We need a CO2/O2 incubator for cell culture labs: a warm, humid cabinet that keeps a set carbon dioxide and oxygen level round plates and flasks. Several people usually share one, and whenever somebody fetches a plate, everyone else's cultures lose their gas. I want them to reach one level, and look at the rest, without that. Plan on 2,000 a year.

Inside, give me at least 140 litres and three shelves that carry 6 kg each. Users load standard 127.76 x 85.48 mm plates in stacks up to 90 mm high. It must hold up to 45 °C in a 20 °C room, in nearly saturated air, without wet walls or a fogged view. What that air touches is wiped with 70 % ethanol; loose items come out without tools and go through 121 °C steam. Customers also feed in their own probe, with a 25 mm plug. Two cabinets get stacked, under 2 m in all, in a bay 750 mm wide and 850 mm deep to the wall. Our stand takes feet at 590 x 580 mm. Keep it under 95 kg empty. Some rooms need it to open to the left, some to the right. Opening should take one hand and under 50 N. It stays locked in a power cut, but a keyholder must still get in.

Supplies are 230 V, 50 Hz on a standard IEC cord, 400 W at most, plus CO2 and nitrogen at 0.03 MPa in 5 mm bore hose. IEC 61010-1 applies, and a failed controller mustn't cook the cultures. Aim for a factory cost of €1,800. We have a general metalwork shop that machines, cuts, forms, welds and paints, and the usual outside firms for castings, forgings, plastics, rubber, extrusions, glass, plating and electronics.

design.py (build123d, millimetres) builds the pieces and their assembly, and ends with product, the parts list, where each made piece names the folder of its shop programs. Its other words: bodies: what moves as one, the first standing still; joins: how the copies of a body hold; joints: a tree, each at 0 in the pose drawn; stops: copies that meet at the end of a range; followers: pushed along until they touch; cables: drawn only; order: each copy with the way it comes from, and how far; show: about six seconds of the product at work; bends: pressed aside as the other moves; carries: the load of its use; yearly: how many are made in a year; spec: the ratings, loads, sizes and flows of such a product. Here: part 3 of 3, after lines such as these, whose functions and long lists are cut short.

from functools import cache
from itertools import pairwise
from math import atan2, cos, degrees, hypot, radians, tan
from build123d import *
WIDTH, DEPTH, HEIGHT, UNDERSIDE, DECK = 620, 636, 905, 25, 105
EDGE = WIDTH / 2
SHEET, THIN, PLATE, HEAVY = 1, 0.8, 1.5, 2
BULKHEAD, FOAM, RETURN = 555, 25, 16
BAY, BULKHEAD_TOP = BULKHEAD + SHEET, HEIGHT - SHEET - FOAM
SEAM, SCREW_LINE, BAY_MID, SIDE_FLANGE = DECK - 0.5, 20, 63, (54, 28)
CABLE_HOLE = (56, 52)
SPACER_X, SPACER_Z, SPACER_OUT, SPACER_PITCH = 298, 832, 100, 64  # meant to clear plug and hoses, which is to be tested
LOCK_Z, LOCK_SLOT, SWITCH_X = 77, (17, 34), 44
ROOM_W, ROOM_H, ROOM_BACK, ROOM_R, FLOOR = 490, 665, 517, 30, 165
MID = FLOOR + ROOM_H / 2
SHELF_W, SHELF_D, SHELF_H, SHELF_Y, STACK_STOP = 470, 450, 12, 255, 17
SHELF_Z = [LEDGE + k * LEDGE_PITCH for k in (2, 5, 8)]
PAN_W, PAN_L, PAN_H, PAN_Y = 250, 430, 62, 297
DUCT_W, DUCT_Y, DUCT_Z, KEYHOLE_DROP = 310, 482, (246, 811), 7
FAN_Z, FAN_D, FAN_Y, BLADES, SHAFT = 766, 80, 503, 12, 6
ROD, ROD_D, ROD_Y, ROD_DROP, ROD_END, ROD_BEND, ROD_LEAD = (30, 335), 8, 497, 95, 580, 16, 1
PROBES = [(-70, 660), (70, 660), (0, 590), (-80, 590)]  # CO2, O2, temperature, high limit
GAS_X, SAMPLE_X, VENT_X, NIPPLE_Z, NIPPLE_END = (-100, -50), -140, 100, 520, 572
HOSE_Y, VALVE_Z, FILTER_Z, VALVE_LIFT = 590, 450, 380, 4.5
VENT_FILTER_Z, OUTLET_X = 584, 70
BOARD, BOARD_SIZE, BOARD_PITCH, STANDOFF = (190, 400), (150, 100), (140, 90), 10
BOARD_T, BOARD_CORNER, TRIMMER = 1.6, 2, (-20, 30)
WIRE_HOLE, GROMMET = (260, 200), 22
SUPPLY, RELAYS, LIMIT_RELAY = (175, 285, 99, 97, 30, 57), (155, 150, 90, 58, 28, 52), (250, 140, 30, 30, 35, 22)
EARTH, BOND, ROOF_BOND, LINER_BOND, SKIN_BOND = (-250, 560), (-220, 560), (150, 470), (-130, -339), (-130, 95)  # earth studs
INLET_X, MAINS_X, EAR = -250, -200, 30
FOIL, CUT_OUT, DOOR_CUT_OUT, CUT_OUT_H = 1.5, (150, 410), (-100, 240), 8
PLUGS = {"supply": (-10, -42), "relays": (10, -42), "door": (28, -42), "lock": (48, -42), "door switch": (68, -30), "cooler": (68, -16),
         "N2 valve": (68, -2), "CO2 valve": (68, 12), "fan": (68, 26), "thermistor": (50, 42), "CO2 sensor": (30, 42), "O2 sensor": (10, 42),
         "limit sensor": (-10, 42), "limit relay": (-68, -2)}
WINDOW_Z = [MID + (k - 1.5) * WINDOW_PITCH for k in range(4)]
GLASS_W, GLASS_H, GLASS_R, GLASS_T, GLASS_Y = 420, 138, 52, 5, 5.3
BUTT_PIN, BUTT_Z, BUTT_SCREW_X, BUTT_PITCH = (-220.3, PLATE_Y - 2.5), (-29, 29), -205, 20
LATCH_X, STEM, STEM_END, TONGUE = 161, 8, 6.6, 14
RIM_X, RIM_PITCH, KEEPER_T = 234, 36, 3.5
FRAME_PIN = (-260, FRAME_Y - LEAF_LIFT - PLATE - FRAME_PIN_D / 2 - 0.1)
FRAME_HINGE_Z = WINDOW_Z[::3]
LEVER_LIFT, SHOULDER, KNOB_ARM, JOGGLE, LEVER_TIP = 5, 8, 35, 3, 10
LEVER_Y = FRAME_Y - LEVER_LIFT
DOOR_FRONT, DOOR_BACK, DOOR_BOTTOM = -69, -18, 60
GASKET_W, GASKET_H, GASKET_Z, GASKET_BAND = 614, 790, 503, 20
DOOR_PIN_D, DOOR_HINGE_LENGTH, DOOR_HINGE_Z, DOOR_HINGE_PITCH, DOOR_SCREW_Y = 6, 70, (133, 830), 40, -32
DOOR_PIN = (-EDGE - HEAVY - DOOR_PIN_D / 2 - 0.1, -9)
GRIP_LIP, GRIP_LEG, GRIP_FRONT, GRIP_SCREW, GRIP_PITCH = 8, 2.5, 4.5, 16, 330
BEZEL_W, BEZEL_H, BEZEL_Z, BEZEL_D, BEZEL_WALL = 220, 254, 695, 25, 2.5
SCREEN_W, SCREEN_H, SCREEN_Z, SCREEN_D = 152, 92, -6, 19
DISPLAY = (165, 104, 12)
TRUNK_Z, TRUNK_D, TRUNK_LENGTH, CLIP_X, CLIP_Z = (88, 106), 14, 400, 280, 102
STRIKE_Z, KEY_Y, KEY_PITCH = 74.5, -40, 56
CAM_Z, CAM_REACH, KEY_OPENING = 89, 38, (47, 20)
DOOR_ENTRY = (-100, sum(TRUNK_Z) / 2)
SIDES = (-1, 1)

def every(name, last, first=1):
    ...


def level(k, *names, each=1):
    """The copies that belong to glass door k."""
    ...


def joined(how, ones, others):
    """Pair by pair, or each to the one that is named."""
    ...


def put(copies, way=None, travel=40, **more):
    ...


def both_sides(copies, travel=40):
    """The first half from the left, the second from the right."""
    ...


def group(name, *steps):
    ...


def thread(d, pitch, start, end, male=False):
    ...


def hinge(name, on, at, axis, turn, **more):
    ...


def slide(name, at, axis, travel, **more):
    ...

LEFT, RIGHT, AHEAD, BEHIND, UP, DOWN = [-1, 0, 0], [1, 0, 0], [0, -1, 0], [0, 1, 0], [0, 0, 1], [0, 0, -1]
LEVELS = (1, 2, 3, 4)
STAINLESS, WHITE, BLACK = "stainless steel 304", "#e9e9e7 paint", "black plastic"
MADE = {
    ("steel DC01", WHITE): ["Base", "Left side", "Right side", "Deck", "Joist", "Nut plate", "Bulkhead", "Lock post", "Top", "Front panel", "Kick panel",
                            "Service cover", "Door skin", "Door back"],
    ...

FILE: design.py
STANDARD = {
    "ISO7045 M3x6": ["Fitting screw"], "ISO7045 M3x8": ["Board screw", "Lock screw", "Grip screw"],
    "ISO7045 M4x8": ["Front screw", "Kick screw", "Top screw", "Service screw", "Rear screw", "Spacer screw", "Rail screw", "Unit screw"],
    "ISO7045 M5x10": ["Hinge screw", "Strike screw"], "TAPPING 3.5x13": ["Bezel screw"],
    "ISO4032 M4": ["Earth nut"], "ISO4032 M10": ["Lock nut"], "ISO4035 M8": ["Fitting nut"], "ISO4026 M4x10": ["Set screw"], "DIN6799 5": ["Door clip"],
    "STANDOFF M3x10": ["Standoff"], "STUD M4x12": ["Earth stud"], "ORING 8x2": ["Latch ring"], "SWITCH rocker": ["Mains switch"],
}
# For the humid side of the outer door. Clamp, leaf, rim and knob screws are set with a locking sealant, which no join names
RUSTLESS = {
    "ISO7045 M3x4": ["Leaf screw"], "ISO7045 M3x8": ["Liner screw"], "ISO7045 M4x8": ["Spare screw", "Bracket screw", "Knob screw"], "ISO7045 M4x10": ["Rim screw"],
    "ISO7045 M4x16": ["Clamp screw"], "ISO10511 M4": ["Rim nut"], "DIN137 M6": ["Wave washer"], "DIN6799 3.2": ["Frame clip"],
}


def bought(name, material, finish, grams, *threads, **more):
    return {"bought": name, "material": material, "finish": finish, "grams": grams, **({"threads": list(threads)} if threads else {}), **more}


def hose(grams):
    return bought("silicone hose 5 x 8", "silicone", "#e4e6e6 plastic", grams, tube=8, flexible=True)


MOTOR, VALVE = "brushless fan motor 24 V 4 W", "solenoid gas valve 24 V 2 W, normally closed"
BUTT, SWITCH = "stainless butt hinge 32", "plunger door switch 24 V"
LOCK, KEY = "electric cabinet lock 24 V 5 W, power to unlock, with release pin", "quarter-turn key cam lock 16 with 38 mm cam"
BOUGHT = {
    "Weld nut": bought("weld nut DIN 929 M10", "mild steel S235", WHITE, 10, thread(10, 1.5, [0, 0, -1.1], [0, 0, 8])),
    "Foot": bought("levelling foot M10 x 32", "mild steel S235", "chrome", 70, thread(10, 1.5, [0, 0, 13], [0, 0, 45], True)),
    "Blanking screw": bought("nylon blanking screw M5 x 6", "PA6", "#dcdcda plastic", 0.3, thread(5, 0.8, [0, 0, 0], [0, 0, -6], True)),
    "Grommet": bought("snap grommet 22", "rubber EPDM", "black rubber", 2),
    "Cord grip": bought("strain-relief bush 16 for 9 mm cable", "PA6", BLACK, 2),
    "Door grommet": bought("oval snap grommet 44 x 12", "rubber EPDM", "black rubber", 1),
    "Cable clip": bought("nylon P-clip for 9 mm cable", "PA6", "white plastic", 1),
    "Top seal": bought("closed-cell foam sealing tape 10 x 1.5", "foam", "black rubber", 1),
    "Screen pad": bought("self-adhesive foam pad 90 x 25 x 6", "foam", "black rubber", 1),
    "Shaft seal": bought("V-ring seal for 6 mm shaft", "rubber FKM", "black rubber", 0.2),
    "Bonding stud": bought("earthing weld stud M4 x 10 with contact flange", STAINLESS, "stainless steel", 2, thread(4, 0.7, [0, 0, 2], [0, 0, 10], True)),
    "Fan ring": bought("spring compression clip 10 x 5", "stainless spring steel 301", "stainless steel", 0.8),
    "Shim": bought("shim washer DIN 988 6 x 12 x 0.3", STAINLESS, "stainless steel", 0.2),
    "Hole plug": bought("hole plug 16", "TPE", "#c9c7c0 plastic", 1),
    "Port hanger": bought("shouldered steel bush 4.3 x 6 x 2.3, flange 10", "mild steel S235", "zinc steel", 0.6),
    "Wall heater": bought("foil heater 230 V 50 W", "aluminium 1050-H14", "aluminium", 180),
    "Roof heater": bought("foil heater 230 V 40 W", "aluminium 1050-H14", "aluminium", 130),
    "Back heater": bought("foil heater 230 V 50 W, pierced", "aluminium 1050-H14", "aluminium", 210),
    "Floor heater": bought("foil heater 230 V 50 W", "aluminium 1050-H14", "aluminium", 120),
    "Door heater": bought("foil heater 230 V 60 W", "aluminium 1050-H14", "aluminium", 220),
    "Cut-out": bought("bimetal thermal cut-out 60 C 230 V", "bakelite", BLACK, 8),
    "Fan motor": bought(MOTOR, "steel DC01", "zinc steel", 220),
    "Motor shaft": bought(MOTOR, STAINLESS, "stainless steel", 45),
    "CO2 sensor": bought("infrared CO2 sensor 24 V 2 W", STAINLESS, "stainless steel", 180),
    "O2 sensor": bought("zirconia O2 sensor 24 V 3 W", STAINLESS, "stainless steel", 110),
    "Thermistor": bought("thermistor probe 10k, 3 mm stainless sheath on a PPS stem", "PPS-GF40", BLACK, 12),
    "Rod cooler": bought("Peltier cooler 24 V 8 W with heat sink", "aluminium 6063-T6", "aluminium", 190, thread(4, 0.7, [0, 15, 14], [0, 4, 14])),
    "Gas valve": bought(VALVE, STAINLESS, BLACK, 90),
    "Valve plunger": bought(VALVE, STAINLESS, "stainless steel", 5),
    "Nipple": bought("weld-in hose nipple for 5 mm hose", STAINLESS, "stainless steel", 6),
    "Gas filter": bought("in-line gas filter 0.2 um", "PP", "white plastic", 5),
    "Vent filter": bought("in-line sintered vent filter 10 um", "PP", "white plastic", 5),
    "Dosing hose": hose(3), "Link hose": hose(2), "Feed hose": hose(12), "Sample hose": hose(18), "Riser hose": hose(3), "Vent hose": hose(22),
    "Gas fitting": bought("bulkhead hose barb M8 for 5 mm hose", STAINLESS, "stainless steel", 12, thread(8, 1.25, [0, 0, 0], [0, 0, -7], True)),
    "Sample cap": bought("silicone cap 5", "silicone", "#e4e6e6 plastic", 1),
    "Power supply": bought("enclosed power supply 230 V to 24 V 75 W", "aluminium 5052-H32", "aluminium", 250),
    "Heater relays": bought("three-channel solid-state relay 230 V 2 A", "PBT-GF30 V0", BLACK, 160),
    "Limit relay": bought("flange-mount power relay, coil 24 V 1 W, contact 230 V 10 A", "PBT-GF30 V0", BLACK, 35),
    **dict.fromkeys(("Earth washer", "Panel washer"), bought("toothed lock washer DIN 6798 A M4", "spring steel", "zinc steel", 0.2)),
    "Mains inlet": bought("IEC C14 inlet with fuse 230 V 4 A", "PA6-GF30 V0", BLACK, 20),
    "Electric lock": bought(LOCK, "zinc", "zinc steel", 170, *[thread(3, 0.5, [s * 20, 0, 0], [s * 20, 0, -8]) for s in SIDES]),
    "Lock release": bought(LOCK, STAINLESS, "stainless steel", 2),
    "Key cylinder": bought(KEY, "zinc", "chrome", 50),
    "Key cam": bought(KEY, "mild steel S235", "chrome", 20),
    "Door switch": bought(SWITCH, "PA6", "#dfe2ea plastic", 6),
    "Switch plunger": bought(SWITCH, "PA6", "#dfe2ea plastic", 1),
    "Knob": bought("plain knob 22 with M4 bush", "bakelite", BLACK, 6, thread(4, 0.7, [0, 0, 0], [0, 0, 8])),
    "Lever spacer": bought("nylon spacer 5.7 x 12 x 5", "PA6", "white plastic", 0.5),
    "Pivot screw": bought("slotted shoulder screw DIN 923 M4 x 8", STAINLESS, "stainless steel", 3, thread(4, 0.7, [0, 0, 0], [0, 0, -6], True)),
    "Glass hinge": bought(BUTT, STAINLESS, "stainless steel", 6),
    "Glass hinge leaf": bought(BUTT, STAINLESS, "stainless steel", 6),
    "Latch screw": bought("hexagon flange screw for plastics 3.5 x 13", STAINLESS, "stainless steel", 3, thread(3.5, -1.5, [0, 0, 0], [0, 0, -13], True)),
    "Upright magnet": bought("flexible magnet strip 10 x 3", "ferrite", BLACK, 84),
    "Cross magnet": bought("flexible magnet strip 10 x 3", "ferrite", BLACK, 65),
    "Touch screen": bought("7 inch colour touch display 24 V 4 W", "glass", "#151a33 plastic", 260),
}

DOOR_OPEN, FRAME_OPEN, LEVER_OPEN, LATCH_OPEN = 170, 168, 130, 340
GLASS_OPEN = {1: 120, 2: 155, 3: 155, 4: 120}  # the outer two meet the frame's hinges
EMPTY_MOUTH = {"door": DOOR_OPEN, "lever": 90, "frame": 120}
HOSES = [*every("Dosing hose", 2), "Riser hose-1", *every("Link hose", 2), *every("Feed hose", 2), "Sample hose-1", "Vent hose-1"]
UNITS = ["CO2 sensor-1", "O2 sensor-1", *every("Thermistor", 2), "Rod cooler-1", "Power supply-1", "Heater relays-1", "Limit relay-1"]
HEATERS = [*every("Wall heater", 2), "Roof heater-1", "Back heater-1", "Floor heater-1", "Door heater-1"]
GASKETS = every("Upright gasket", 2) + every("Cross gasket", 2)
MAGNETS = every("Upright magnet", 2) + every("Cross magnet", 2)
LINER_SHEETS = ["Chamber floor-1", "Chamber roof-1", *every("Chamber wall", 2)]


def lead(d, colour, *points, door_from=None):
    """A cable through these points; from that index on they move with the outer door."""
    ways = [(Vector(b) - Vector(a)).normalized() for a, b in zip(points[:1] + points, points[1:] + points[-1:])]
    bodies = ["cabinet" if door_from is None or k < door_from else "door" for k in range(len(points))]
    return {"d": d, "finish": f"{colour} rubber", "through": [[body, list(point), list(way)] for body, point, way in zip(bodies, points, ways)]}


def plug(name):
    """A lead's first two points, rising from its plug on the board."""
    x, z = BOARD[0] - PLUGS[name][0], BOARD[1] + PLUGS[name][1]
    return (x, BULKHEAD + STANDOFF + BOARD_T, z), (x, HOSE_Y + 10, z)


def through_bulkhead(k):
    """Six leads lie side by side in the grommet."""
    dx, dz, _ = Vector(5, 0).rotate(Axis.Z, 60 * k)
    return [(WIRE_HOLE[0] + dx, y, WIRE_HOLE[1] + dz) for y in (BAY + 20, BAY, BULKHEAD - FOAM + 2)]


def terminal(box, dx):
    """A lead's last two points, into the underside of a mains unit."""
    x, z, _, height, *_ = box
    return (x + dx, BAY + 22, z - height / 2 - 18), (x + dx, BAY + 15, z - height / 2)


def to_supply(dx):
    return (RELAYS[0] - 70, 575, 85), (RELAYS[0] - 68, 578, 195), *terminal(SUPPLY, dx)


def from_relays(k):
    return [*terminal(RELAYS, 20 + 5 * k)[::-1], (215, 602, 110), (WIRE_HOLE[0] - 20, 600, 185), *through_bulkhead(k)]


def door_lead(d, colour, inside, beyond):
    return lead(d, colour, *inside, *DOOR_LOOP, *beyond, door_from=len(inside) + 5)


INLET_PIN, SWITCH_PIN, JACKET = DEPTH - 26, DEPTH - 17, ROOM_W / 2 + 18
ROOF_FOIL, FLOOR_FOIL, DOOR_FOIL, WALL_FOIL = FLOOR + ROOM_H + THIN + FOIL, FLOOR - THIN - FOIL, -32.5, ROOM_W / 2 - 4.7
BOND_LUG, LINER_LUG = (BOND[0] + 4, BOND[1], UNDERSIDE + HEAVY + 1), (LINER_BOND[0], DOOR_FOIL - 1, GASKET_Z + LINER_BOND[1] - 4)
# From the cabinet's cord grip to the door's clip, along under the cover, and in through the slot at a slant
DOOR_LOOP = [(-EDGE + 20, *CABLE_HOLE), (-EDGE, *CABLE_HOLE), (-EDGE - 16, 44, 45), (-EDGE - 34, 16, 50), (-EDGE - 30, -6, 74), (-EDGE + 8, -12, 89),
             (-CLIP_X, DOOR_BACK + 5.8, CLIP_Z - 11), (-TRUNK_LENGTH / 2, -11, DOOR_ENTRY[1]),
             *[(DOOR_ENTRY[0] + 25 * k, y, DOOR_ENTRY[1]) for k, y in ((-1, -10.5), (0, DOOR_BACK - 0.5), (1, -30))], (-50, -37, 125)]
CABLES = [
    # live through fuse and switch to the supply, and through the limit relay and the roof's cut-out to the heater relays; neutral; earth
    lead(2.5, "brown", (INLET_X + 7, INLET_PIN, BAY_MID), (INLET_X + 20, 596, BAY_MID), (MAINS_X - 10, 604, BAY_MID), (MAINS_X - 3.5, SWITCH_PIN, BAY_MID)),
    lead(2.5, "brown", (MAINS_X + 3.5, SWITCH_PIN, BAY_MID), (MAINS_X + 15, 575, 75), *to_supply(-42)),
    lead(2.5, "brown", (MAINS_X + 3.5, SWITCH_PIN, BAY_MID), (MAINS_X + 15, 572, 70), (200, 572, 75), *terminal(LIMIT_RELAY, -10)),
    lead(2.5, "brown", *terminal(LIMIT_RELAY, 10)[::-1], (280, 595, 120), (278, 595, 185), *through_bulkhead(0), (JACKET, 510, 260),
         (JACKET, 500, 830), (CUT_OUT[0] + 60, CUT_OUT[1] + 8, 850), (CUT_OUT[0] + 8, CUT_OUT[1] + 8, ROOF_FOIL + 4)),
    lead(2.5, "brown", *from_relays(1), (JACKET + 6, 505, 260), (JACKET + 6, 490, 830), (CUT_OUT[0] + 60, CUT_OUT[1] - 8, 850), (CUT_OUT[0] + 8, CUT_OUT[1] - 8, ROOF_FOIL + 4)),
    lead(2.5, "blue", (INLET_X - 7, INLET_PIN, BAY_MID), (INLET_X + 10, 578, 55), *to_supply(-34)),
    lead(2.5, "blue", (INLET_X - 7, INLET_PIN, BAY_MID), (INLET_X + 10, 572, 50), (110, 572, 55), *terminal(RELAYS, -10)),
    lead(2.5, "green", (INLET_X, INLET_PIN, BAY_MID + 6), (INLET_X, 585, 55), (EARTH[0], EARTH[1] + 4, UNDERSIDE + HEAVY + 1)),
    # from the second stud, earth to the supply, the chamber, and the door's liner and skin; toothed washers earth the screwed panels
    lead(2.5, "green", BOND_LUG, (BOND[0] + 40, BOND[1] + 10, 45), *to_supply(-26)),
    lead(2.5, "green", BOND_LUG, (BOND[0] + 30, 575, 45), (200, 578, 65), (225, 605, 110), (245, 602, 180), *through_bulkhead(5), (JACKET + 12, 500, 260),
         (JACKET + 12, 480, 835), (ROOF_BOND[0] + 50, ROOF_BOND[1] + 25, 850), (ROOF_BOND[0] + 4, ROOF_BOND[1], FLOOR + ROOM_H + 3.5)),
    door_lead(2.5, "green", [BOND_LUG, (BOND[0] + 25, 535, 38), (-240, 400, 42), (-270, 120, 45)], [(LINER_BOND[0] + 15, -37, 145), LINER_LUG]),
    lead(2.5, "green", LINER_LUG, (SKIN_BOND[0] - 15, -38, 120), (SKIN_BOND[0] - 18, -52, 100), (SKIN_BOND[0] - 4, DOOR_FRONT + 3.5, SKIN_BOND[1]), door_from=0),
    # two cores to each heater; roof and back lie in parallel with the walls; floor and door are fed through cut-outs of their own
    lead(4, "white", *from_relays(2), (JACKET, 505, 230), (JACKET - 8, 470, 260), (WALL_FOIL, 440, 260)),
    lead(4, "white", *from_relays(3), (230, 525, 200), (-230, 525, 200), (-JACKET, 505, 230), (8 - JACKET, 470, 260), (-WALL_FOIL, 440, 260)),

    lead(4, "white", (WALL_FOIL, 440, 260), (JACKET - 8, 420, 300), (JACKET - 4, 300, 820), (225, 300, 845), (190, 300, ROOF_FOIL)),
    lead(4, "white", (WALL_FOIL, 440, 260), (JACKET - 8, 480, 280), (245, 524, 290), (215, ROOM_BACK + THIN + FOIL, 290)),
    lead(4, "white", *from_relays(4), (JACKET - 10, 510, 155), (CUT_OUT[0], 495, 150), (CUT_OUT[0], CUT_OUT[1] + 15, FLOOR_FOIL - 4)),
    lead(4, "white", (CUT_OUT[0], CUT_OUT[1] - 15, FLOOR_FOIL - 4), (CUT_OUT[0], CUT_OUT[1] - 35, FLOOR_FOIL - 6), (CUT_OUT[0], CUT_OUT[1] - 55, FLOOR_FOIL)),
    # the door heater's cores and the door's earth share the 9 mm loop with the screen's cores
    door_lead(5, "black", [*terminal(RELAYS, -25)[::-1], (120, 560, 62), (0, 200, 55)], [(DOOR_CUT_OUT[0], -37, 190), (DOOR_CUT_OUT[0], DOOR_FOIL - 4, DOOR_CUT_OUT[1] - 15)]),
    lead(4, "white", *[(DOOR_CUT_OUT[0], DOOR_FOIL - out, DOOR_CUT_OUT[1] + up) for out, up in ((4, 15), (6, 35), (0, 55))], door_from=0),
    # 24 V and signals
    lead(5, "grey", *plug("supply"), (205, 600, 230), *terminal(SUPPLY, 30)),
    lead(5, "grey", *plug("relays"), (170, 602, 110), *terminal(RELAYS, 10)),
    lead(4, "grey", *plug("limit relay"), (255, 606, 130), *terminal(LIMIT_RELAY, 0)),
    door_lead(9, "black", [*plug("door"), (155, 605, 90), (160, 540, 60), (140, 200, 55)],
              [(-40, -38, 300), (0, -38, BEZEL_Z - 30), (0, -50, BEZEL_Z), (0, DOOR_FRONT - SCREEN_D + BEZEL_WALL + DISPLAY[2], BEZEL_Z)]),
    lead(4, "grey", *plug("lock"), (145, 600, 90), (150, 540, 70), (0, 100, LOCK_Z - 5), (0, 2 * SHEET + 40, LOCK_Z)),
    lead(4, "grey", *plug("door switch"), (135, 600, 90), (145, 540, 75), (SWITCH_X, 100, LOCK_Z), (SWITCH_X, 26, LOCK_Z)),
    lead(4, "grey", *plug("cooler"), (ROD[0] + 50, 580, ROD[1] + 10), (ROD[0] + 15, BAY + 20, ROD[1] + 8)),
    *[lead(4, "grey", *plug(f"{gas} valve"), (x + 20, 620, VALVE_Z - 35), (x, 616, VALVE_Z - 12)) for gas, x in zip(("CO2", "N2"), GAS_X)],
    lead(4, "grey", *plug("fan"), (130, 612, 620), (60, 600, FAN_Z), (24, BAY + 25, FAN_Z)),
    *[lead(4, "grey", *plug(name), (x + 40, 606, z - 30), (x, BAY + 12, z)) for name, (x, z) in zip(("thermistor", "limit sensor"), PROBES[2:])],
    lead(5, "grey", *plug("CO2 sensor"), (-30, 615, PROBES[0][1] - 50), (PROBES[0][0], BAY + 40, PROBES[0][1])),
    lead(5, "grey", *plug("O2 sensor"), (100, 610, PROBES[1][1] - 40), (PROBES[1][0], BAY + 35, PROBES[1][1])),
]


def act(name, joint, start, end, grip, at, by, curve):
    return {"act": name, "joint": joint, "from": start, "to": end, "grip": grip, "at": at, "hold": "Base-1", "by": by, "curve": curve, "source": "worked"}


HANDLE, PUSH = [EDGE + GRIP_LIP - 1.2, DOOR_FRONT + 8, BEZEL_Z], [EDGE - 15, DOOR_FRONT - GRIP_FRONT, BEZEL_Z]
KNOB = [RIM_X - KNOB_ARM, LEVER_Y - 10, MID]
LATCH_GRIP, MAGNET_PULL = [LATCH_X - 22, GLASS_Y - 9, WINDOW_Z[2]], ["Upright magnet-1", "Cross magnet-1", "Cross magnet-2"]
ACTS = [
    act("door", "door", 0, 110, "Grip-2", HANDLE, MAGNET_PULL, [[0, 24], [0.3, 25], [2, 2], [110, 0.5]]),
    act("turn glass latch", "latch 3", 0, 90, "Latch-3", LATCH_GRIP, [["Latch ring-3", "Glass-3"], ["Latch-3", "Keeper-3"]], [[0, 110], [8, 100], [30, 60], [90, 60]]),
    act("swing glass door", "glass 3", 0, 95, "Latch-3", LATCH_GRIP, [["Glass hinge-5", "Glass hinge leaf-5"]], [[0, 0.5], [2, 0.1], [95, 0.1]]),
    {"act": "lift", "mate": "SBS plate", "hold": "Shelf-2", "curve": [[0, 0.8], [10, 0.8]], "source": "worked"},
    act("turn frame lever", "lever", 0, 90, "Knob-1", KNOB, ["Wave washer-1", ["Sleeve-1", "Bridge-1"]], [[0, 6], [35, 5], [50, 3], [90, 3]]),
    act("swing frame", "frame", 0, 105, "Knob-1", KNOB, [["Frame leaf-1", "Frame pin-1"]], [[0, 1], [2, 0.3], [105, 0.3]]),
    act("drawer", "shelf 2", 0, SHELF_D, "Shelf-2", [0, SHELF_Y - SHELF_D / 2 + THIN, SHELF_Z[1] - 7], [["Shelf-2", "Chamber wall-1"]], [[0, 5], [5, 4], [SHELF_D, 4]]),
    act("draw water pan", "pan", 0, PAN_L, "Water pan-1", [0, PAN_Y - PAN_L / 2 + 2, FLOOR + PAN_H], [["Water pan-1", "Chamber floor-1"]], [[0, 4], [5, 3], [PAN_L, 3]]),
    act("shut door", "door", 110, 0, "Grip-2", PUSH, [*MAGNET_PULL, ["Door leaf-1", "Cabinet leaf-1"]], [[110, 0.5], [3, 0.5], [0.3, -20], [0, -22]]),
]

product = {
    "name": "Multigas CO2/O2 incubator, 161 L",
    "yearly": 2000,
    "pieces": {
        **{name: {"folder": name.lower().replace(" ", "_"), "material": material, "finish": finish} for (material, finish), names in MADE.items() for name in names},
        **{name: {"bought": size} for size, names in STANDARD.items() for name in names},
        **{name: {"bought": size, "material": STAINLESS, "finish": "stainless steel"} for size, names in RUSTLESS.items() for name in names},
        **BOUGHT,
    },
    "bodies": {
        "cabinet": ["Base-1"],
        "door": ["Door skin-1", "Door back-1", "Door liner-1", "Door foam-1", "Door heater-1", *GASKETS, *MAGNETS, *every("Liner screw", 12), *every("Grip", 2),
                 *every("Grip screw", 6), "Bezel-1", "Touch screen-1", *every("Screen pad", 2), *every("Bezel screw", 4), "Cable cover-1", "Cable clip-1",
                 "Strike-1", *every("Strike screw", 2), "Key cylinder-1", *every("Fitting screw", 5), *every("Door leaf", 2), *every("Hinge screw", 8, 5),
                 *every("Blanking screw", 10, 7), *every("Nut plate", 9, 5), "Grommet-2", "Door grommet-1", "Cut-out-3",
                 *every("Bonding stud", 3, 2), *every("Earth washer", 5, 4), *every("Earth nut", 5, 4)],
        "key": ["Key cam-1"],
        "lock release": ["Lock release-1"],
        "frame": ["Frame-1", *every("Frame leaf", 2), *every("Hinge pad", 2), *every("Rim screw", 12), *every("Rim nut", 13), "Lever spacer-1", "Wave washer-1",
                  "Shim-1", "Pivot screw-1", *every("Keeper", 4), *every("Window seal", 4), *every("Glass hinge", 8)],
        "lever": ["Lever-1", "Sleeve-1", "Knob-1", "Knob screw-1"],
        **{f"glass {k}": level(k, "Glass", "Front pad", "Hinge plate", "Back pad", "Backing strip") + level(k, "Glass hinge leaf", each=2)
           + level(k, "Clamp bush", "Clamp screw", each=3) + level(k, "Leaf screw", each=4) for k in LEVELS},
        **{f"latch {k}": level(k, "Latch", "Latch ring", "Latch screw") for k in LEVELS},
        **{f"shelf {k}": [f"Shelf-{k}"] for k in (1, 2, 3)},
        "pan": ["Water pan-1"],
        "fan": ["Fan-1", "Fan ring-1", "Motor shaft-1", "Shaft seal-1"],
        "door switch": ["Switch plunger-1"],
        "CO2 valve": ["Valve plunger-1"],
        "N2 valve": ["Valve plunger-2"],
    },
    "joins": [
        # spot welds in the cabinet, under the chamber and in the frame; TIG seams in the chamber; studs and nuts by stud or projection weld; mitres of the gasket welded hot
        *[[side, sheet, "weld"] for side in ("Left side-1", "Right side-1") for sheet in ("Base-1", "Deck-1", "Bulkhead-1")],
        *joined("weld", ["Bulkhead-1", *every("Joist", 2), "Lock post-1"], "Deck-1"),
        ["Lock post-1", "Base-1", "weld"],
        *joined("weld", every("Nut plate", 9), ["Left side-1"] * 2 + ["Right side-1"] * 2 + ["Door back-1"] * 5),
        *joined("weld", ["Chamber roof-1", "Door liner-1", "Door skin-1"], every("Bonding stud", 3)),
        *joined("weld", every("Stay", 2), ["Chamber roof-1", "Chamber floor-1"]),
        *joined("weld", every("Weld nut", 4), "Base-1"),
        *joined("weld", every("Rail", 2), "Chamber floor-1"),
        *[[floor, wall, "weld"] for floor in LINER_SHEETS[:2] for wall in LINER_SHEETS[2:]],
        *joined("weld", LINER_SHEETS + every("Duct pin", 4) + every("Nipple", 4) + ["Port tube-1"], "Chamber back-1"),
        *joined("weld", every("Glass hinge", 8), "Frame-1"),
        *[[upright, cross, "weld"] for upright in GASKETS[:2] for cross in GASKETS[2:]],
        *joined("glue", ["Rear foam-1", *every("Side foam", 2), "Top foam-1", "Top seal-1", "Bottom foam-1", *every("Edge foam", 2), "Door foam-1", *every("Screen pad", 2)],
                ["Bulkhead-1", "Left side-1", "Right side-1", *["Top-1"] * 2, *["Deck-1"] * 3, *["Door skin-1"] * 3]),
        *joined("glue", HEATERS, [*every("Chamber wall", 2), "Chamber roof-1", "Chamber back-1", "Chamber floor-1", "Door liner-1"]),
        *joined("glue", [*every("Cut-out", 3), "Touch screen-1"], ["Roof heater-1", "Floor heater-1", "Door heater-1", "Bezel-1"]),
        *joined("press", every("Standoff", 4), "Bulkhead-1"),
        *joined("press", every("Port cap", 2), "Port tube-1"),
        *joined("press", [*every("Earth stud", 2), "Sample cap-1"], ["Base-1", "Base-1", "Gas fitting-3"]),
        ["Fan ring-1", "Fan-1", "clamp"],
        ["Fan-1", "Motor shaft-1", "press"],  # pushed on by hand and squeezed by the ring; the flat drives it
        ["Shaft seal-1", "Motor shaft-1", "press"],
        ["Sleeve-1", "Lever-1", "overmould"],
        # hoses are pushed over barbs; the vent rises to its filter, so that dew runs back, and then falls to the rear panel
        *joined("press", HOSES, ["Nipple-1", "Nipple-2", "Nipple-4", *every("Gas valve", 2), *every("Gas filter", 2), "Nipple-3", "Vent filter-1"]),
        *joined("press", HOSES, [*every("Gas valve", 2), "Vent filter-1", *every("Gas filter", 2), *every("Gas fitting", 4)]),
        *joined("snap", every("Wall seal", 6), "Chamber back-1"),
        *joined("snap", every("Window seal", 4), "Frame-1"),
        *joined("snap", [*every("Grommet", 2), "Cord grip-1", "Door grommet-1", "Hole plug-1"], ["Bulkhead-1", "Door skin-1", "Left side-1", "Door back-1", "Right side-1"]),
        *joined("snap", ["Chamber gasket-1", "Door switch-1", "Mains inlet-1", "Mains switch-1"], ["Front panel-1", "Kick panel-1", *["Connection panel-1"] * 2]),
        # duct, fan cover and port cover hang in slots; the pan cover stands on the floor with its tabs in the duct
        *joined("rests", ["Duct-1"] * 4, every("Duct pin", 4)),
        *joined("rests", ["Port cover-1"] * 2, every("Port hanger", 2)),
        *joined("rests", ["Fan cover-1", "Pan cover-1"], ["Duct-1", "Chamber floor-1"]),
    ],
    "joints": [
        hinge("door", "cabinet", [*DOOR_PIN, DOOR_HINGE_Z[0]], DOWN, DOOR_OPEN, holds_by=["Upright magnet-1", "Front panel-1"]),
        hinge("frame", "cabinet", [*FRAME_PIN, FRAME_HINGE_Z[0]], DOWN, FRAME_OPEN, after={"door": DOOR_OPEN, "lever": 90}, holds_by=["Sleeve-1", "Bridge-1"]),
        hinge("lever", "frame", [RIM_X, LEVER_Y, MID], AHEAD, LEVER_OPEN, after={"door": 120}, holds_by=["Wave washer-1", "Lever-1"]),
        *[hinge(f"glass {k}", "frame", [*BUTT_PIN, z], DOWN, GLASS_OPEN[k], after={"door": DOOR_OPEN, f"latch {k}": 90}, holds_by=[f"Latch-{k}", f"Keeper-{k}"])
          for k, z in zip(LEVELS, WINDOW_Z)],
        *[hinge(f"latch {k}", f"glass {k}", [LATCH_X, GLASS_Y, z], AHEAD, LATCH_OPEN, after={"door": 120}, holds_by=[f"Latch ring-{k}", f"Glass-{k}"])
          for k, z in zip(LEVELS, WINDOW_Z)],
        *[slide(f"shelf {k}", [0, SHELF_Y, z], AHEAD, SHELF_D, after=EMPTY_MOUTH, comes_out=True, lifts_off=True) for k, z in enumerate(SHELF_Z, 1)],
        slide("pan", [0, PAN_Y, FLOOR], AHEAD, PAN_Y + PAN_L / 2, after=EMPTY_MOUTH, comes_out=True, lifts_off=True),
        {"name": "fan", "type": "hinge", "on": "cabinet", "moves": "fan", "at": [0, BAY, FAN_Z], "axis": BEHIND},
        slide("door switch", [SWITCH_X, 0, LOCK_Z], AHEAD, 5),
        hinge("key", "door", [0, KEY_Y, CAM_Z], UP, 90, holds_by=["Key cylinder-1", "Key cam-1"]),
        slide("lock release", [0, 0, CAM_Z], BEHIND, 3.5),
        *[slide(f"{gas} valve", [x, HOSE_Y, VALVE_Z], BEHIND, VALVE_LIFT, holds_by="load") for gas, x in zip(("CO2", "N2"), GAS_X)],
    ],
    "followers": [{"joint": "door switch", "between": ["Switch plunger-1", "Cable cover-1"], "toward": 1},
                  {"joint": "lock release", "between": ["Lock release-1", "Key cam-1"], "toward": -1}],
    "bends": [["Chamber gasket-1", "Frame-1"], *[[f"Window seal-{k}", f"Glass-{k}"] for k in LEVELS]],
    "stops": [
        {"joint": "frame", "at": 0, "between": ["Frame-1", "Chamber gasket-1"]},
        {"joint": "lever", "at": 0, "between": ["Sleeve-1", "Bridge-1"]},
        *[{"joint": f"glass {k}", "at": 0, "between": [f"Glass-{k}", f"Window seal-{k}"]} for k in LEVELS],
        *[{"joint": f"latch {k}", "at": 0, "between": [f"Latch-{k}", f"Keeper-{k}"]} for k in LEVELS],
    ],
    "order": [
        group("chamber",
              put("Chamber floor-1"), put(every("Rail", 2), DOWN), *both_sides(every("Chamber wall", 2)), put("Chamber roof-1", UP),
              group("back", put("Chamber back-1"), put(every("Duct pin", 4), AHEAD), put(every("Nipple", 4) + ["Port tube-1"], BEHIND)),
              put("@back", BEHIND, 80), put("Stay-1", UP), put("Stay-2", DOWN), put("Bonding stud-1", UP), put("Earth washer-3", UP), put("Earth nut-3", UP),
              *both_sides(every("Wall heater", 2)), put("Roof heater-1", UP), put("Back heater-1", BEHIND, 80), put("Floor heater-1", DOWN, 80),
              put("Cut-out-1", UP), put("Cut-out-2", DOWN, 80), put(every("Wall seal", 6), AHEAD, 560), put("Shaft bush-1", BEHIND, 80)),
        group("partition", put("Bulkhead-1"), put(every("Standoff", 4), AHEAD), put("Deck-1", AHEAD), put(every("Joist", 2), DOWN)),
        group("left wall", put("Left side-1"), put(every("Nut plate", 2), RIGHT, 60)), group("right wall", put("Right side-1"), put(every("Nut plate", 4, 3), LEFT, 60)),
        put("Base-1"), put(every("Weld nut", 4), UP), put(every("Earth stud", 2), DOWN),
        put("@left wall", LEFT, 80), put("@partition", RIGHT, 80), put("@right wall", RIGHT, 80), put("Lock post-1", AHEAD),
        *[step for k in LEVELS for step in (group(f"foot {k}", put(f"Foot-{k}"), put(f"Lock nut-{k}", UP)), put(f"@foot {k}", DOWN))],
        put("Cord grip-1", LEFT), put("Hole plug-1", RIGHT), put("Grommet-1", BEHIND, 100),
        put("Rear foam-1", UP, 820), put(["Bottom foam-1", *every("Edge foam", 2)], UP, 820), put(every("Side foam", 2), UP, 820),
        put("@chamber", AHEAD, 600), put(every("Rail screw", 4), DOWN, 100),
        put("Front panel-1", AHEAD), put(every("Panel washer", 4), AHEAD), put(every("Front screw", 4) + every("Spare screw", 6), AHEAD), put("Chamber gasket-1", AHEAD),
        group("lid", put("Top-1"), put("Top foam-1", DOWN), put("Top seal-1", BEHIND)), put("@lid", UP),
        *both_sides(every("Panel washer", 14, 11)), *both_sides(every("Top screw", 4)),
        put(["Electric lock-1", "Lock release-1"], path=[[0, 24, 0], [-100, 0, 0], [0, -90, 0]]), put(every("Lock screw", 2), AHEAD),
        group("kick", put("Kick panel-1"), put(["Door switch-1", "Switch plunger-1"], AHEAD)),
        put("@kick", AHEAD, 60), put(every("Panel washer", 6, 5), AHEAD), put(every("Kick screw", 2), AHEAD),
        put(every("Earth washer", 2), path=[[0, 0, 20], [0, 100, 0]]), put(every("Earth nut", 2), path=[[0, 0, 20], [0, 100, 0]]),
        group("motor", put(["Fan motor-1", "Motor shaft-1"]), put("Shaft seal-1", AHEAD, 80)), put("@motor", BEHIND, 160), put(UNITS, BEHIND, 160),
        put(every("Gas valve", 2) + every("Valve plunger", 2), BEHIND, 100), put(every("Unit screw", 22), BEHIND, 100),
        put("Condensing rod-1", AHEAD, 600), put("Set screw-1", path=[[0, 0, 40], [0, 80, 0]]),
        put("Control board-1", BEHIND, 100), put(every("Board screw", 4), BEHIND, 100),
        group("connections", put("Connection panel-1"), put(["Mains inlet-1", "Mains switch-1", *every("Gas fitting", 4)], BEHIND),
              put(every("Fitting nut", 4), AHEAD), put("Sample cap-1", BEHIND)),
        put("@connections", BEHIND), put(every("Rear screw", 2), BEHIND),
        # hoses are bent into place and pushed over their barbs
        put(HOSES[:3], in_place="threaded"), put(HOSES[3:5], path=[[0, 0, -20], [0, 80, 0]]),
        put(every("Gas filter", 2), path=[[0, 0, -20], [0, 80, 0]]), put("Vent filter-1", path=[[0, 0, 20], [0, 80, 0]]), put(HOSES[5:], in_place="threaded"),
        put("Rear cover-1", BEHIND), put(every("Rear screw", 8, 3), BEHIND), put("Port box-1", BEHIND, 80), put("Port cap-2", BEHIND, 80),
        put(every("Wall spacer", 2) + every("Port hanger", 2), BEHIND), put(every("Spacer screw", 4) + every("Rear screw", 10, 9), BEHIND),
        put("Port cover-1", path=[[0, 0, KEYHOLE_DROP], [0, 40, 0]]),
        *both_sides(every("Service cover", 2)), *both_sides(every("Panel washer", 10, 7)), *both_sides(every("Service screw", 4)),
        put("Blanking screw-5", LEFT), put(every("Blanking screw", 4) + ["Blanking screw-6"], RIGHT),
        group("impeller", put("Fan-1"), put("Fan ring-1", AHEAD)), put("@impeller", AHEAD, 540), put("Port cap-1", AHEAD, 540),
        put("Duct-1", path=[[0, 0, KEYHOLE_DROP], [0, -540, 0]]), put("Fan cover-1", path=[[0, 0, 5], [0, -520, 0]]),
        put("Pan cover-1", AHEAD, 520), put("Water pan-1", AHEAD, 540), put(every("Shelf", 3), AHEAD, 500),
        # the window seals are folded in and pushed over the windows' edges
        group("inner door",
              put("Frame-1"), put(every("Glass hinge", 8) + every("Glass hinge leaf", 8), AHEAD), put(every("Window seal", 4), in_place="opened"),
              *[step for k in LEVELS for step in (
                  group(f"pane {k}", put(f"Glass-{k}"), put(f"Front pad-{k}", AHEAD), put(f"Hinge plate-{k}", AHEAD), put(f"Back pad-{k}", BEHIND),
                        put(level(k, "Clamp bush", each=3), BEHIND), put(f"Backing strip-{k}", BEHIND), put(level(k, "Clamp screw", each=3), AHEAD)),
                  put(f"@pane {k}", path=[[12.5, 0, 0], [0, -40, 0]]))],
              put(every("Leaf screw", 16) + every("Latch", 4), AHEAD), put(every("Latch ring", 4), BEHIND), put(every("Latch screw", 4), BEHIND),
              put(every("Keeper", 4) + every("Hinge pad", 2) + ["Lever spacer-1"], AHEAD), put(every("Frame leaf", 2), AHEAD), put(every("Rim screw", 12), AHEAD),
              group("turn lever", put("Lever-1"), put("Sleeve-1", RIGHT), put("Knob-1", AHEAD), put("Knob screw-1", BEHIND)),
              put("@turn lever", AHEAD), put("Wave washer-1", AHEAD), put("Shim-1", AHEAD), put("Pivot screw-1", AHEAD), put(every("Rim nut", 13), BEHIND)),
        put(every("Frame bracket", 2), AHEAD), put(every("Bracket screw", 4), AHEAD),
        put("@inner door", AHEAD, 60), put(every("Frame pin", 2), path=[[0, 0, 65], [0, -30, 0]]), put(every("Frame clip", 2), LEFT),
        put("Bridge-1", AHEAD), put(every("Bracket screw", 6, 5), AHEAD),
        group("outer door",
              put("Door skin-1"), put("Bonding stud-3", BEHIND, 70), put("Earth washer-5", BEHIND, 70), put("Earth nut-5", BEHIND, 70),
              put(["Grommet-2", *every("Screen pad", 2)], AHEAD), group("panel", put("Bezel-1"), put("Touch screen-1", BEHIND)), put("@panel", AHEAD),
              put(every("Bezel screw", 4), BEHIND, 70), put("Door foam-1", BEHIND, 70),
              group("door frame", put("Door back-1"), put(every("Nut plate", 6, 5), RIGHT), put(every("Nut plate", 8, 7), LEFT), put("Nut plate-9", AHEAD, 60)),
              put("@door frame", BEHIND, 70),
              *both_sides(every("Grip", 2), 70), *both_sides(every("Grip screw", 6)), put(every("Blanking screw", 10, 7), RIGHT),
              put(["Key cylinder-1", "Key cam-1"], path=[[-15, 0, 0], [0, 0, -50]]), put(every("Fitting screw", 5, 4), DOWN),
              put(["Strike-1", "Door grommet-1", "Cable clip-1"], BEHIND), put(every("Strike screw", 2), BEHIND),
              put("Cable cover-1", BEHIND), put(every("Fitting screw", 3), BEHIND),
              group("magnetic gasket", put("Cross gasket-1"), put("Cross magnet-1", LEFT, 620), put(GASKETS[:2], DOWN), put(MAGNETS[:2], DOWN, 800),
                    group("lower strip", put("Cross gasket-2"), put("Cross magnet-2", LEFT, 620)), put("@lower strip", DOWN)),
              put("@magnetic gasket", BEHIND),
              group("lining", put("Door liner-1"), put("Bonding stud-2", AHEAD), put("Earth washer-4", AHEAD), put("Earth nut-4", AHEAD), put("Door heater-1", AHEAD),
                    put("Cut-out-3", AHEAD)),
              put("@lining", BEHIND), put(every("Liner screw", 12), BEHIND),
              put(every("Door leaf", 2), LEFT), put(every("Hinge screw", 8, 5), LEFT)),
        put("@outer door", AHEAD, 60), put(every("Cabinet leaf", 2), LEFT), put(every("Hinge screw", 4), LEFT),
        put(every("Door pin", 2), path=[[0, 0, 76], [-30, 0, 0]]), put(every("Door clip", 2), LEFT),
    ],
    "show": [
        {"light": True, "seconds": 0.5},
        {"move": {"door": 120}, "seconds": 1.2},
        {"move": {"latch 3": 90}, "seconds": 0.4},
        {"move": {"glass 3": 90}, "seconds": 0.8},
        {"move": {"glass 3": 0}, "seconds": 0.6},
        {"move": {"latch 3": 0, "lever": 90}, "seconds": 0.5},
        {"move": {"frame": 105}, "seconds": 1},
        {"move": {"shelf 2": 230}, "seconds": 1},
    ],
    "carries": [{"on": [shelf], "newtons": 70} for shelf in every("Shelf", 3)],
    "cables": CABLES,
    "spec": {
        "size": [None, DEPTH + SPACER_OUT - DOOR_FRONT + BEZEL_D, HEIGHT], "grams": 78000, "volts": 230, "watts": 340,
        "hot": dict.fromkeys(HEATERS, 60),
        "flows": [{"of": gas, "bar": 0.3, "in": [x, DEPTH + 17, BAY_MID], "out": [x, ROOM_BACK - 3, NIPPLE_Z], "bore": 2.5,
                   "open": {f"{name} valve": VALVE_LIFT}, "shut": {f"{name} valve": 0}} for name, gas, x in zip(("CO2", "N2"), ("carbon dioxide", "nitrogen"), GAS_X)]
                 + [{"of": "air", "bar": 0.01, "in": [VENT_X, ROOM_BACK - 3, NIPPLE_Z], "out": [OUTLET_X, DEPTH + 17, BAY_MID], "bore": 2.5}],
        "wetted": [*LINER_SHEETS, "Chamber back-1", "Water pan-1", "Pan cover-1", "Duct-1", "Fan cover-1", "Fan-1", "Fan ring-1", *every("Shelf", 3), "Port cap-1",
                   "Chamber gasket-1", "Frame-1", "Window seal-1", "Glass-1", "Latch-1", "Back pad-1", "Backing strip-1", "Condensing rod-1", "Wall seal-1",
                   "Shaft bush-1", "Motor shaft-1", "Thermistor-1", "CO2 sensor-1", "O2 sensor-1", "Nipple-1", "Duct pin-1", "Port tube-1"],
        # Only what comes out by hand, all of 304, PP and silicone, also goes into an autoclave
        "meets": ["water", "ethanol"], "range_c": [5, 50], "mates": [], "acts": ACTS,
    },
}
